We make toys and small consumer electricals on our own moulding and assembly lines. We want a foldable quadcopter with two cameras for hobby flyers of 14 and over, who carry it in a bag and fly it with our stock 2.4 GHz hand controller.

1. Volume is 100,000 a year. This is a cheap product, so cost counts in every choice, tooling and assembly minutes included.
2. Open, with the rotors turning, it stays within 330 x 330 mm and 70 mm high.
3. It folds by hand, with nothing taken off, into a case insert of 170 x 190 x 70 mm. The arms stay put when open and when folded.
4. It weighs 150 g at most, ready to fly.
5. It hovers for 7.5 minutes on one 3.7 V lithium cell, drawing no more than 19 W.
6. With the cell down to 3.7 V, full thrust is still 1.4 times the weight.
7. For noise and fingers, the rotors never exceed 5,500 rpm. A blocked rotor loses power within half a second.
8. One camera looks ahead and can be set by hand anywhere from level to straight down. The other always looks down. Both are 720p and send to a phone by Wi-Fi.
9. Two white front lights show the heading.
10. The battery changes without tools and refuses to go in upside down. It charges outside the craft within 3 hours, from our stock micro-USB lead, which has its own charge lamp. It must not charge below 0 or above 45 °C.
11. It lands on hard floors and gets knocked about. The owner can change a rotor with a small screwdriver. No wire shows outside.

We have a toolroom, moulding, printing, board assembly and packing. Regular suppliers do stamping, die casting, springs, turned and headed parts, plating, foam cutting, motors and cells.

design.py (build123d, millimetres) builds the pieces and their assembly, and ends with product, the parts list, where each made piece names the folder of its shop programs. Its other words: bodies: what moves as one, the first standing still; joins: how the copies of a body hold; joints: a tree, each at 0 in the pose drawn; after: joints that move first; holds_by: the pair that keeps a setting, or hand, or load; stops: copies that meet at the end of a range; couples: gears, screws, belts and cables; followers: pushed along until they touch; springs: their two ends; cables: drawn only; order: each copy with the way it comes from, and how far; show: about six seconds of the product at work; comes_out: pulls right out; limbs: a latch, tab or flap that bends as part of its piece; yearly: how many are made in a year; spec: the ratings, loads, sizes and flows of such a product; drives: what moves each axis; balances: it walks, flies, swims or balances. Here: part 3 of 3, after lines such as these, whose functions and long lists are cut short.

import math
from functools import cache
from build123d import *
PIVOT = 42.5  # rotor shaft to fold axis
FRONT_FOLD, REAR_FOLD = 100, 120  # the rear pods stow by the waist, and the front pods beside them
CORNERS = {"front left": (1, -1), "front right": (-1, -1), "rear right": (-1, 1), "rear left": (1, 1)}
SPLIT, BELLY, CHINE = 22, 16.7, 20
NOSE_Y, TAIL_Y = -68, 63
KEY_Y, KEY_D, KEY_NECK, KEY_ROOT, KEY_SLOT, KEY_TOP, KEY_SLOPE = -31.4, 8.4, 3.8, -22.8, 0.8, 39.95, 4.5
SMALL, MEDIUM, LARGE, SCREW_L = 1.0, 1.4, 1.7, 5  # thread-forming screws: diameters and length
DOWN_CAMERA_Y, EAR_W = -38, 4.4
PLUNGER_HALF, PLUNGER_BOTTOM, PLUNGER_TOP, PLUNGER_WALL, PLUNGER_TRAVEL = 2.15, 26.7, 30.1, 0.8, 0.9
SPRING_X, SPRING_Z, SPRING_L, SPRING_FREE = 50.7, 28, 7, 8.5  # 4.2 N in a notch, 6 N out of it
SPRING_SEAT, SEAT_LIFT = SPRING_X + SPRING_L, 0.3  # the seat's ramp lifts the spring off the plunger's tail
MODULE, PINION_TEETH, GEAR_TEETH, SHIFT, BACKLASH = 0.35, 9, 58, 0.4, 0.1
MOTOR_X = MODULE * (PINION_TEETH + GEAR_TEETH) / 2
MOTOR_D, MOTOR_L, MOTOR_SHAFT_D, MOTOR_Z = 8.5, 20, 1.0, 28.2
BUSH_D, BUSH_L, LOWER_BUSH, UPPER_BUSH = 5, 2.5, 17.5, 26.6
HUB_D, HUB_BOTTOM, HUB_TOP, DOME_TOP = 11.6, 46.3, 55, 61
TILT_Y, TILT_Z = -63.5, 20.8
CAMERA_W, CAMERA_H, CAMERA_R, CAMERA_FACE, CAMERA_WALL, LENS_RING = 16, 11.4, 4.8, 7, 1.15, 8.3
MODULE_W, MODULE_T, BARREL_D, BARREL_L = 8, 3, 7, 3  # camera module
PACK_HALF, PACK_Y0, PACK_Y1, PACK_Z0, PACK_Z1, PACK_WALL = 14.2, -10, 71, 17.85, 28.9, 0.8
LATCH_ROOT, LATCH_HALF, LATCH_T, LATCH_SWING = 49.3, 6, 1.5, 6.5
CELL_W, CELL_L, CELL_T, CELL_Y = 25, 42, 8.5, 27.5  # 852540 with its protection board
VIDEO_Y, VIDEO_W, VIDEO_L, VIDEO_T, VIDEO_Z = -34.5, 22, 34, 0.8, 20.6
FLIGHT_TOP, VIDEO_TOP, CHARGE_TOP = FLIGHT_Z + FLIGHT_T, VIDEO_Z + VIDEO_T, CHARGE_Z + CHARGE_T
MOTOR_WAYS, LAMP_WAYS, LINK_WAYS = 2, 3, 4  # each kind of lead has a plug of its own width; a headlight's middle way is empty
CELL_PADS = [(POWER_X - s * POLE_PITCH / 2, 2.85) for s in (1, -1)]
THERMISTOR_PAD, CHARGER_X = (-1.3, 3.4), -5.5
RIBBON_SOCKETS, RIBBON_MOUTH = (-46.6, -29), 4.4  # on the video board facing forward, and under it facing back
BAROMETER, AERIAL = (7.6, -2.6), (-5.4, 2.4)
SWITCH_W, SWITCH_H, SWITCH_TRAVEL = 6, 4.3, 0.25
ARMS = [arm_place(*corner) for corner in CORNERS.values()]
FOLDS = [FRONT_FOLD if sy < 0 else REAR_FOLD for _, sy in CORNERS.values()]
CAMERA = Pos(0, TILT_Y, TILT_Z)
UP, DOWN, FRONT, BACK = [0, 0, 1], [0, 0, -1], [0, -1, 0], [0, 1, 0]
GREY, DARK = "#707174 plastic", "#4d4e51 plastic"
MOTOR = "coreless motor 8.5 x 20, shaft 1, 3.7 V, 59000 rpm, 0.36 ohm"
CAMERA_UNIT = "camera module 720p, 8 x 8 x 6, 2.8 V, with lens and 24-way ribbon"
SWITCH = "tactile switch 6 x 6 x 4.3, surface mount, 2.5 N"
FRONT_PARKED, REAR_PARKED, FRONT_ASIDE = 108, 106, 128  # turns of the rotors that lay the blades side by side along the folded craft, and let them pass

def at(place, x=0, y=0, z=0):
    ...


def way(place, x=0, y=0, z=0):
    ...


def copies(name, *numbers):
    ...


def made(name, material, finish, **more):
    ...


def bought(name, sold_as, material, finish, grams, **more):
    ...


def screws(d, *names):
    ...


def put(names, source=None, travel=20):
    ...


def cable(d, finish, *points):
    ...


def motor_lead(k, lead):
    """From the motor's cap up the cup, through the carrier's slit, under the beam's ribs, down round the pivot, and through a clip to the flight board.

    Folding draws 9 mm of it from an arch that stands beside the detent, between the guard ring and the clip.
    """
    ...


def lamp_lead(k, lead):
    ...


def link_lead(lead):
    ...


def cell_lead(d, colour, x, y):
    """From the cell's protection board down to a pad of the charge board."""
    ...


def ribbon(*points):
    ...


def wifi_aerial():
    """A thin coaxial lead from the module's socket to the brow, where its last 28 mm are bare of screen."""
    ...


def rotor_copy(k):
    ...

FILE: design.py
def arm_steps(k):
    """One arm with its drive, built aside."""
    n, place = k + 1, ARMS[k]
    return [
        {"group": f"motor {n}", "steps": [put([f"Motor-{n}", f"Motor shaft-{n}"]), put([f"Pinion-{n}"], UP)]},
        {"group": f"carrier {n}", "steps": [put([f"Carrier-{n}"]), put([f"Bush-{2 * n - 1}"], UP), put([f"Bush-{2 * n}"], DOWN), put([f"@motor {n}"], DOWN, 30)]},
        {"group": f"shaft {n}", "steps": [put([f"Rotor shaft-{n}"]), put([f"Main gear-{n}"], UP)]},
        {"group": f"arm {n}", "steps": [
            put([f"Arm-{n}"]), put([f"@carrier {n}"], DOWN), put([f"@shaft {n}"], UP, 25), put([f"E-clip-{n}"], way(place, x=-1)),
            put([f"Motor cup-{n}"], DOWN, 30), put(copies("Pod screw", 2 * n - 1, 2 * n), DOWN, 30),
            put([f"Wire cover-{n}"], DOWN, 30), put([f"Arm screw-{n}"], DOWN, 30), put([f"Gear cover-{n}"], UP, 25)]},
        {"group": f"detent {n}", "steps": [put([f"Detent plunger-{n}"]), put([f"Detent spring-{n}"], DOWN)]},
    ]


def all_arms(*names):
    return [f"{name}-{n}" for name in names for n in EACH]


def each_joint(kind, value, end=""):
    """The same value for that joint of all four arms, or of the front or the rear pair."""
    return {f"{name} {kind}": value for name in CORNERS if name.startswith(end)}


EACH = range(1, len(CORNERS) + 1)
product = {
    "name": "Foldable dual camera quadcopter",
    "yearly": 100000,
    "balances": True,
    "pieces": {
        **made("Lower shell", "ABS", GREY), **made("Upper shell", "ABS", GREY), **made("Rear panel", "ABS", GREY), **made("Nose", "ABS", GREY),
        **made("Belly cover", "ABS", GREY), **made("Camera housing", "ABS", DARK), **made("Camera back", "ABS", DARK),
        **made("Headlight lens", "PC", "white plastic"),
        **made("Arm", "ABS", GREY), **made("Wire cover", "ABS", GREY), **made("Motor cup", "ABS", GREY), **made("Gear cover", "ABS", DARK),
        **made("Carrier", "PA6-GF30", "black plastic"),
        **made("Main gear", "acetal (POM)", "black plastic"), **made("Pinion", "PA6", "white plastic"),
        **made("Rotor shaft", "stainless steel 420", "steel"),
        **made("Detent plunger", "acetal (POM)", "black plastic"), **made("Detent spring", "stainless steel 304", "stainless steel"),
        **made("Clockwise rotor", "PP", GREY), **made("Anticlockwise rotor", "PP", GREY),
        **made("Dome cap", "ABS", "chrome"),
        **made("Pack floor", "PP", DARK), **made("Pack case", "PP", DARK),
        **made("Cell cushion", "foam", "black foam"), **made("Barometer foam", "foam", "black foam"), **made("Camera pad", "foam", "black foam"),
        **made("Flight board", "FR4", "green"), **made("Video board", "FR4", "green"), **made("Charge board", "FR4", "green"),
        **bought("Motor", MOTOR, "steel, nickel plated", "nickel", 5.3), **bought("Motor shaft", MOTOR, "stainless steel", "steel", 0.18),
        **bought("Bush", "sintered bronze bush 2 x 5 x 2.5", "sintered bronze", "bronze", 0.26),
        **bought("Camera module", CAMERA_UNIT, "plastic", "black plastic", 0.35), **bought("Camera lens", CAMERA_UNIT, "glass", "#6e5a3c plastic", 0.05),
        **bought("Battery cell", "lithium polymer pouch cell 852540, 3.7 V, 0.75 Ah, 25 C, with protection board and thermistor", "foil pouch, lithium polymer", "silver foil", 18),
        **bought("Power switch", SWITCH, "pa6", "black plastic", 0.25), **bought("Switch button", SWITCH, "pom", "grey plastic", 0.025),
        **bought("Lead socket", "board socket, 2 ways, 1.2 pitch, 3 A", "nylon", "white plastic", 0.03),
        **bought("Lead plug", "keyed lead plug, 2 ways, 1.2 pitch, 3 A", "nylon", "black plastic", 0.02),
        **bought("Lamp socket", "board socket, 3 ways, 1.2 pitch, 2 A", "nylon", "white plastic", 0.04),
        **bought("Lamp plug", "keyed lead plug, 3 ways, 1.2 pitch, 2 A", "nylon", "black plastic", 0.03),
        **bought("Link socket", "board socket, 4 ways, 1.2 pitch, 2 A", "nylon", "white plastic", 0.05),
        **bought("Link plug", "keyed lead plug, 4 ways, 1.2 pitch, 2 A", "nylon", "black plastic", 0.04),
        **bought("Battery plug", "blade battery connector plug, right-angled for a board, 2 poles, 4 pitch, 15 A", "nylon, plated brass", "black plastic", 0.65),
        **bought("Pack socket", "blade battery connector socket, 2 poles, 4 pitch, 15 A", "nylon, plated brass", "black plastic", 0.35),
        "Headlight LED": {"bought": "LED 3", "finish": "clear"}, "E-clip": {"bought": "DIN6799 1.5"}, "Friction ring": {"bought": "ORING 3x1"},
        **screws(SMALL, "Rotor screw"), **screws(LARGE, "Pivot screw", "Shell screw"),
        **screws(MEDIUM, "Pod screw", "Arm screw", "Nose screw", "Belly screw", "Flight board screw", "Video board screw"),
    },
    "bodies": {
        "frame": ["Lower shell-1"],
        **{f"{name} arm": [f"{piece}-{n}" for piece in ("Arm", "Wire cover", "Motor cup", "Carrier", "Gear cover", "Motor", "Arm screw")]
           + copies("Bush", 2 * n - 1, 2 * n) + copies("Pod screw", 2 * n - 1, 2 * n) for n, name in zip(EACH, CORNERS)},
        **{f"{name} rotor": [rotor_copy(n - 1), *(f"{piece}-{n}" for piece in ("Rotor shaft", "Main gear", "E-clip", "Rotor screw", "Dome cap"))]
           for n, name in zip(EACH, CORNERS)},
        **{f"{name} motor": [f"Motor shaft-{n}", f"Pinion-{n}"] for n, name in zip(EACH, CORNERS)},
        **{f"{name} plunger": [f"Detent plunger-{n}"] for n, name in zip(EACH, CORNERS)},
        "camera": ["Camera housing-1", "Camera back-1", "Camera module-1", "Camera lens-1", "Friction ring-1", "Friction ring-2"],
        "pack": ["Pack floor-1", "Pack case-1", "Cell cushion-1", "Battery cell-1", "Charge board-1", "Pack socket-1"],
        "switch button": ["Switch button-1"],
    },
    "joins": [
        ["Rear panel-1", "Upper shell-1", "snap"],
        ["Camera back-1", "Camera housing-1", "glue"], ["Camera module-1", "Camera housing-1", "glue"], ["Camera module-2", "Camera pad-1", "glue"], ["Camera pad-1", "Video board-1", "glue"],
        *[join for n in (1, 2) for join in ([f"Headlight lens-{n}", "Nose-1", "glue"], [f"Headlight LED-{n}", f"Headlight lens-{n}", "glue"],
                                               [f"Camera lens-{n}", f"Camera module-{n}", "glue"], [f"Link plug-{n}", f"Link socket-{n}", "press"])],
        *[join for kind, numbers in (("Lead", EACH), ("Lamp", (1, 2))) for n in numbers
          for join in ([f"{kind} socket-{n}", "Flight board-1", "solder"], [f"{kind} plug-{n}", f"{kind} socket-{n}", "press"])],
        ["Link socket-1", "Flight board-1", "solder"], ["Link socket-2", "Video board-1", "solder"], ["Power switch-1", "Flight board-1", "solder"],
        ["Barometer foam-1", "Rear panel-1", "glue"], ["Battery plug-1", "Flight board-1", "solder"],
        ["Pack case-1", "Pack floor-1", "snap"], ["Cell cushion-1", "Battery cell-1", "glue"], ["Pack socket-1", "Charge board-1", "solder"],
        *[join for n in EACH for join in (
            [f"Motor-{n}", f"Carrier-{n}", "press"], [f"Bush-{2 * n - 1}", f"Carrier-{n}", "press"], [f"Bush-{2 * n}", f"Carrier-{n}", "press"],
            [f"Pinion-{n}", f"Motor shaft-{n}", "press"], [f"Main gear-{n}", f"Rotor shaft-{n}", "press"], [f"Gear cover-{n}", f"Arm-{n}", "snap"],
            [f"Dome cap-{n}", rotor_copy(n - 1), "snap"])],
    ],

    "joints": [
        *[joint for n, (name, (sx, sy)), place, fold in zip(EACH, CORNERS.items(), ARMS, FOLDS) for joint in (
            {"name": f"{name} fold", "type": "hinge", "on": "frame", "moves": f"{name} arm", "at": at(place, PIVOT, 0, SPRING_Z), "axis": [0, 0, -sx * sy], "range": [0, fold], "holds_by": [f"Detent plunger-{n}", f"Arm-{n}"]},
            {"name": f"{name} detent", "type": "slide", "on": "frame", "moves": f"{name} plunger", "at": at(place, SPRING_X, 0, SPRING_Z), "axis": way(place, x=1), "range": [0, PLUNGER_TRAVEL]},
            {"name": f"{name} rotor", "type": "hinge", "on": f"{name} arm", "moves": f"{name} rotor", "at": at(place, 0, 0, UPPER_BUSH), "axis": [0, 0, -sx * sy]},
            {"name": f"{name} motor", "type": "hinge", "on": f"{name} arm", "moves": f"{name} motor", "at": at(place, MOTOR_X, 0, MOTOR_Z), "axis": [0, 0, -sx * sy]})],
        {"name": "camera tilt", "type": "hinge", "on": "frame", "moves": "camera", "at": at(CAMERA), "axis": [1, 0, 0], "range": [0, 90], "holds_by": ["Friction ring-1", "Nose-1"]},
        {"name": "pack slide", "type": "slide", "on": "frame", "moves": "pack", "at": [0, CELL_Y, PACK_Z0], "axis": BACK, "range": [0, TAIL_Y - PACK_Y0], "comes_out": True,
         "after": {"pack latch": LATCH_SWING}, "holds_by": ["Pack floor-1", "Lower shell-1"]},
        {"name": "switch", "type": "slide", "on": "frame", "moves": "switch button", "at": [0, KEY_Y, FLIGHT_TOP + SWITCH_H], "axis": DOWN, "range": [0, SWITCH_TRAVEL]},
    ],
    "limbs": [
        {"name": "pack latch", "of": "Pack floor-1", "box": [[-LATCH_HALF - 0.5, LATCH_ROOT, BELLY - 0.5], [LATCH_HALF + 0.5, PACK_Y1 + 3, PACK_Z0 + LATCH_T + 0.2]],
         "at": [0, LATCH_ROOT, PACK_Z0 + LATCH_T / 2], "axis": [1, 0, 0], "range": [0, LATCH_SWING]},
    ],
    "stops": [
        *[{"joint": f"{name} fold", "at": end, "between": [f"Arm-{n}", "Upper shell-1"]} for n, name, fold in zip(EACH, CORNERS, FOLDS) for end in (0, fold)],
        {"joint": "camera tilt", "at": 0, "between": ["Camera housing-1", "Nose-1"]},
        {"joint": "camera tilt", "at": 90, "between": ["Camera housing-1", "Lower shell-1"]},
        {"joint": "pack slide", "at": 0, "between": ["Pack case-1", "Lower shell-1"]},
    ],
    "followers": [{"joint": f"{name} detent", "between": [f"Detent plunger-{n}", f"Arm-{n}"], "toward": -1} for n, name in zip(EACH, CORNERS)],
    "springs": [{"copy": f"Detent spring-{n}", "from": [f"{name} plunger", at(place, SPRING_X, 0, SPRING_Z)], "to": ["frame", at(place, SPRING_SEAT, 0, SPRING_Z)]}
                for n, name, place in zip(EACH, CORNERS, ARMS)],
    "couples": [{"follows": f"{name} motor", "drive": f"{name} rotor", "ratio": -GEAR_TEETH / PINION_TEETH, "between": [f"Pinion-{n}", f"Main gear-{n}"]} for n, name in zip(EACH, CORNERS)],
    # 0.6 mN m an ampere, through 6.44 to 1 at 90%, less 0.25 A idle: 1.75 A lasting, 1.65 A in a hover at 4,100 rpm, and a limit of 2.8 A.
    "drives": [{"joint": f"{name} rotor", "by": [f"Motor-{n}", f"Motor shaft-{n}"], "rated": 0.0052, "peak": 0.0088, "speed": 33000, "brake": False} for n, name in zip(EACH, CORNERS)],
    # Rails
    #   VBAT  3.7 V, 5 A in a hover and 11.9 A at most (the cell gives 18): cell, two 20 AWG leads, charge board with its 12 A fuse, 15 A blade socket and plug, flight board
    #   +3V0  0.1 A, the flight board's regulator, latched by the power switch: controller, receiver, inertial sensor, barometer, four shunt amplifiers
    #   VSW   2.8 to 4.2 V, 0.65 A, the flight board's high-side switch, which the controller works, and a 1 A fuse: step-up converter
    #   +4V0  0.4 A, the flight board's step-up converter, which holds it down to 2.5 V in: headlights and video board
    #   +3V3  0.32 A and +2V8 0.05 A, the video board's regulators: Wi-Fi module and cameras
    #   VBUS  5 V, 0.3 A, the pack's USB socket, which is reached with the pack pulled out: charger, which the cell's thermistor stops outside 0 to 45 C
    # Loads
    #   Motors, 2.8 A each at most: a low-side MOSFET of 25 V and 5 milliohms with its 2 A freewheel diode, a 3 A plug, two leads through the arm, red or white on VBAT
    #     The gears reverse the turn: a clockwise rotor has an anticlockwise motor (white and black leads), an anticlockwise rotor a clockwise one (red and blue)
    #     A 10 milliohm shunt under each MOSFET is read through an amplifier of 50 V/V by the controller, which holds the current to 2.8 A, and cuts all four when one has been blocked for 0.2 s
    #   Headlights, 15 mA each: one MOSFET, a resistor and a three-way plug each, two leads
    #   Video board: the four-lead link (+4V0, ground, two serial lines); each camera by its ribbon
    #   No brakes, encoders or stop button: the firmware cuts the motors, and pulling the pack cuts all
    "cables": [
        *[motor_lead(k, lead) for k in range(4) for lead in (0, 1)],
        *[lamp_lead(k, lead) for k in (0, 1) for lead in (0, 1)],
        *[link_lead(lead) for lead in range(LINK_WAYS)],
        *[cell_lead(1.5, f"{colour} silicone", *pad) for colour, pad in zip(("red", "black"), CELL_PADS)], cell_lead(0.6, "yellow plastic", *THERMISTOR_PAD),
        # Both ribbons are 25 mm long, and the front one's loop is slack for the tilt
        ribbon(("camera", TILT_Y - 0.7, TILT_Z + 2, BACK), ("camera", TILT_Y + CAMERA_H / 2 - 0.6, TILT_Z + 2, BACK), ("frame", -56.8, 25, UP), ("frame", -56.9, 28.3, UP),
               ("frame", -55, 30.3, BACK), ("frame", -53.1, 28.3, DOWN), ("frame", -53.1, 24.5, DOWN), ("frame", RIBBON_SOCKETS[0] - RIBBON_MOUTH, VIDEO_TOP + 1, BACK)),
        # The bottom one leaves its module's front edge and is folded over the module's back, so that it turns into its socket with its contacts toward the board
        ribbon(*(("frame", DOWN_CAMERA_Y + s * MODULE_W / 2, VIDEO_Z - 1.2, BACK) for s in (-1, 1)), ("frame", -31, 17.9, [0, 1, -0.3]), ("frame", -23.6, 17.2, BACK), ("frame", -22.4, 18.4, UP),
               ("frame", -23.6, VIDEO_Z - 1, FRONT), ("frame", RIBBON_SOCKETS[1] + RIBBON_MOUTH, VIDEO_Z - 1, FRONT)),
        # The two quarter-wave aerials, whose ends are free
        cable(0.6, "white plastic", ("frame", [*AERIAL, FLIGHT_TOP], UP), ("frame", [AERIAL[0], AERIAL[1] + 3, FLIGHT_TOP + 3], BACK), ("frame", [AERIAL[0], AERIAL[1] + 29, FLIGHT_TOP + 3], BACK)),
        wifi_aerial(),
    ],
    "order": [
        *[step for k in range(4) for step in arm_steps(k)],
        {"group": "camera", "steps": [put(["Camera housing-1"]), put(["Camera module-1", "Camera lens-1"], BACK), put(["Camera back-1"], BACK),
                                      put(["Friction ring-1"], [1, 0, 0]), put(["Friction ring-2"], [-1, 0, 0])]},
        {"group": "nose", "steps": [put(["Nose-1"]), put(copies("Headlight lens", 1, 2), BACK), put(copies("Headlight LED", 1, 2), BACK), put(["@camera"], BACK, 30)]},
        # The bottom camera's ribbon is folded over the module's back and locked into its socket while the board's underside lies open, and then the module is stuck on
        {"group": "video", "steps": [put(["Video board-1"]), put(["Link socket-2"], UP), put(["Camera pad-1"], DOWN), put(["Camera module-2", "Camera lens-2"], DOWN)]},
        {"group": "belly", "steps": [put(["Belly cover-1"]), put(["@video"], UP), put(copies("Video board screw", 1, 2), UP)]},
        {"group": "flight", "steps": [put(["Flight board-1"]), put([*all_arms("Lead socket"), *copies("Lamp socket", 1, 2), "Link socket-1"], UP), put(["Power switch-1", "Switch button-1"], UP),
                                      put(["Battery plug-1"], DOWN)]},
        {"group": "panel", "steps": [put(["Rear panel-1"]), put(["Barometer foam-1"], DOWN)]},
        {"group": "charger", "steps": [put(["Charge board-1"]), put(["Pack socket-1"], UP)]},
        {"group": "pack", "steps": [put(["Pack floor-1"]), put(["Battery cell-1"], UP), put(["Cell cushion-1"], UP), put(["@charger"], UP), put(["Pack case-1"], UP)]},
        put(["Lower shell-1"]), put(["@belly"], DOWN), put(copies("Belly screw", 1, 2), DOWN), put(["@nose"], FRONT, 30), put(copies("Nose screw", 1, 2), DOWN),
        put(["Link plug-2"], UP),  # and the front ribbon and the Wi-Fi aerial, all from above into the open shell
        put(["@flight"], UP), put(copies("Flight board screw", *EACH), UP),
        *[put([f"@arm {n}"], UP, 35) for n in EACH], *[put([f"@detent {n}"], UP) for n in EACH], put([*all_arms("Lead plug"), *copies("Lamp plug", 1, 2), "Link plug-1"], UP),
        put(["Upper shell-1"], UP, 30), put(all_arms("Pivot screw", "Shell screw"), DOWN, 30), put(["@panel"], UP),
        put([rotor_copy(k) for k in range(4)], UP), *[put([f"Rotor screw-{n}"], way(place, x=-1)) for n, place in zip(EACH, ARMS)],
        put(all_arms("Dome cap"), UP), put(["@pack"], BACK, 80),
    ],
    "show": [
        {"move": {**each_joint("fold", REAR_FOLD, "rear"), **each_joint("rotor", REAR_PARKED, "rear"), **each_joint("rotor", FRONT_ASIDE, "front")}, "seconds": 0.8},
        {"move": {**each_joint("fold", FRONT_FOLD, "front"), **each_joint("rotor", FRONT_PARKED, "front")}, "seconds": 0.8},
        {"move": {**each_joint("fold", 0, "front"), **each_joint("rotor", FRONT_ASIDE, "front")}, "seconds": 0.6},
        {"move": {**each_joint("fold", 0, "rear"), **each_joint("rotor", 0)}, "seconds": 0.6},
        {"move": {"switch": SWITCH_TRAVEL}, "seconds": 0.2},
        {"move": {"switch": 0}, "light": True, "seconds": 0.2},
        {"move": {**each_joint("rotor", 1080), "camera tilt": 90}, "seconds": 1.7, "steady": True},
        {"move": {**each_joint("rotor", 2160), "camera tilt": 0}, "seconds": 1.7, "steady": True},
    ],
    "spec": {"grams": 118, "size": [None, None, DOME_TOP], "volts": 3.7, "watts": 19, "run_hours": 0.125, "use": "toy", "rpm": 5500},
}
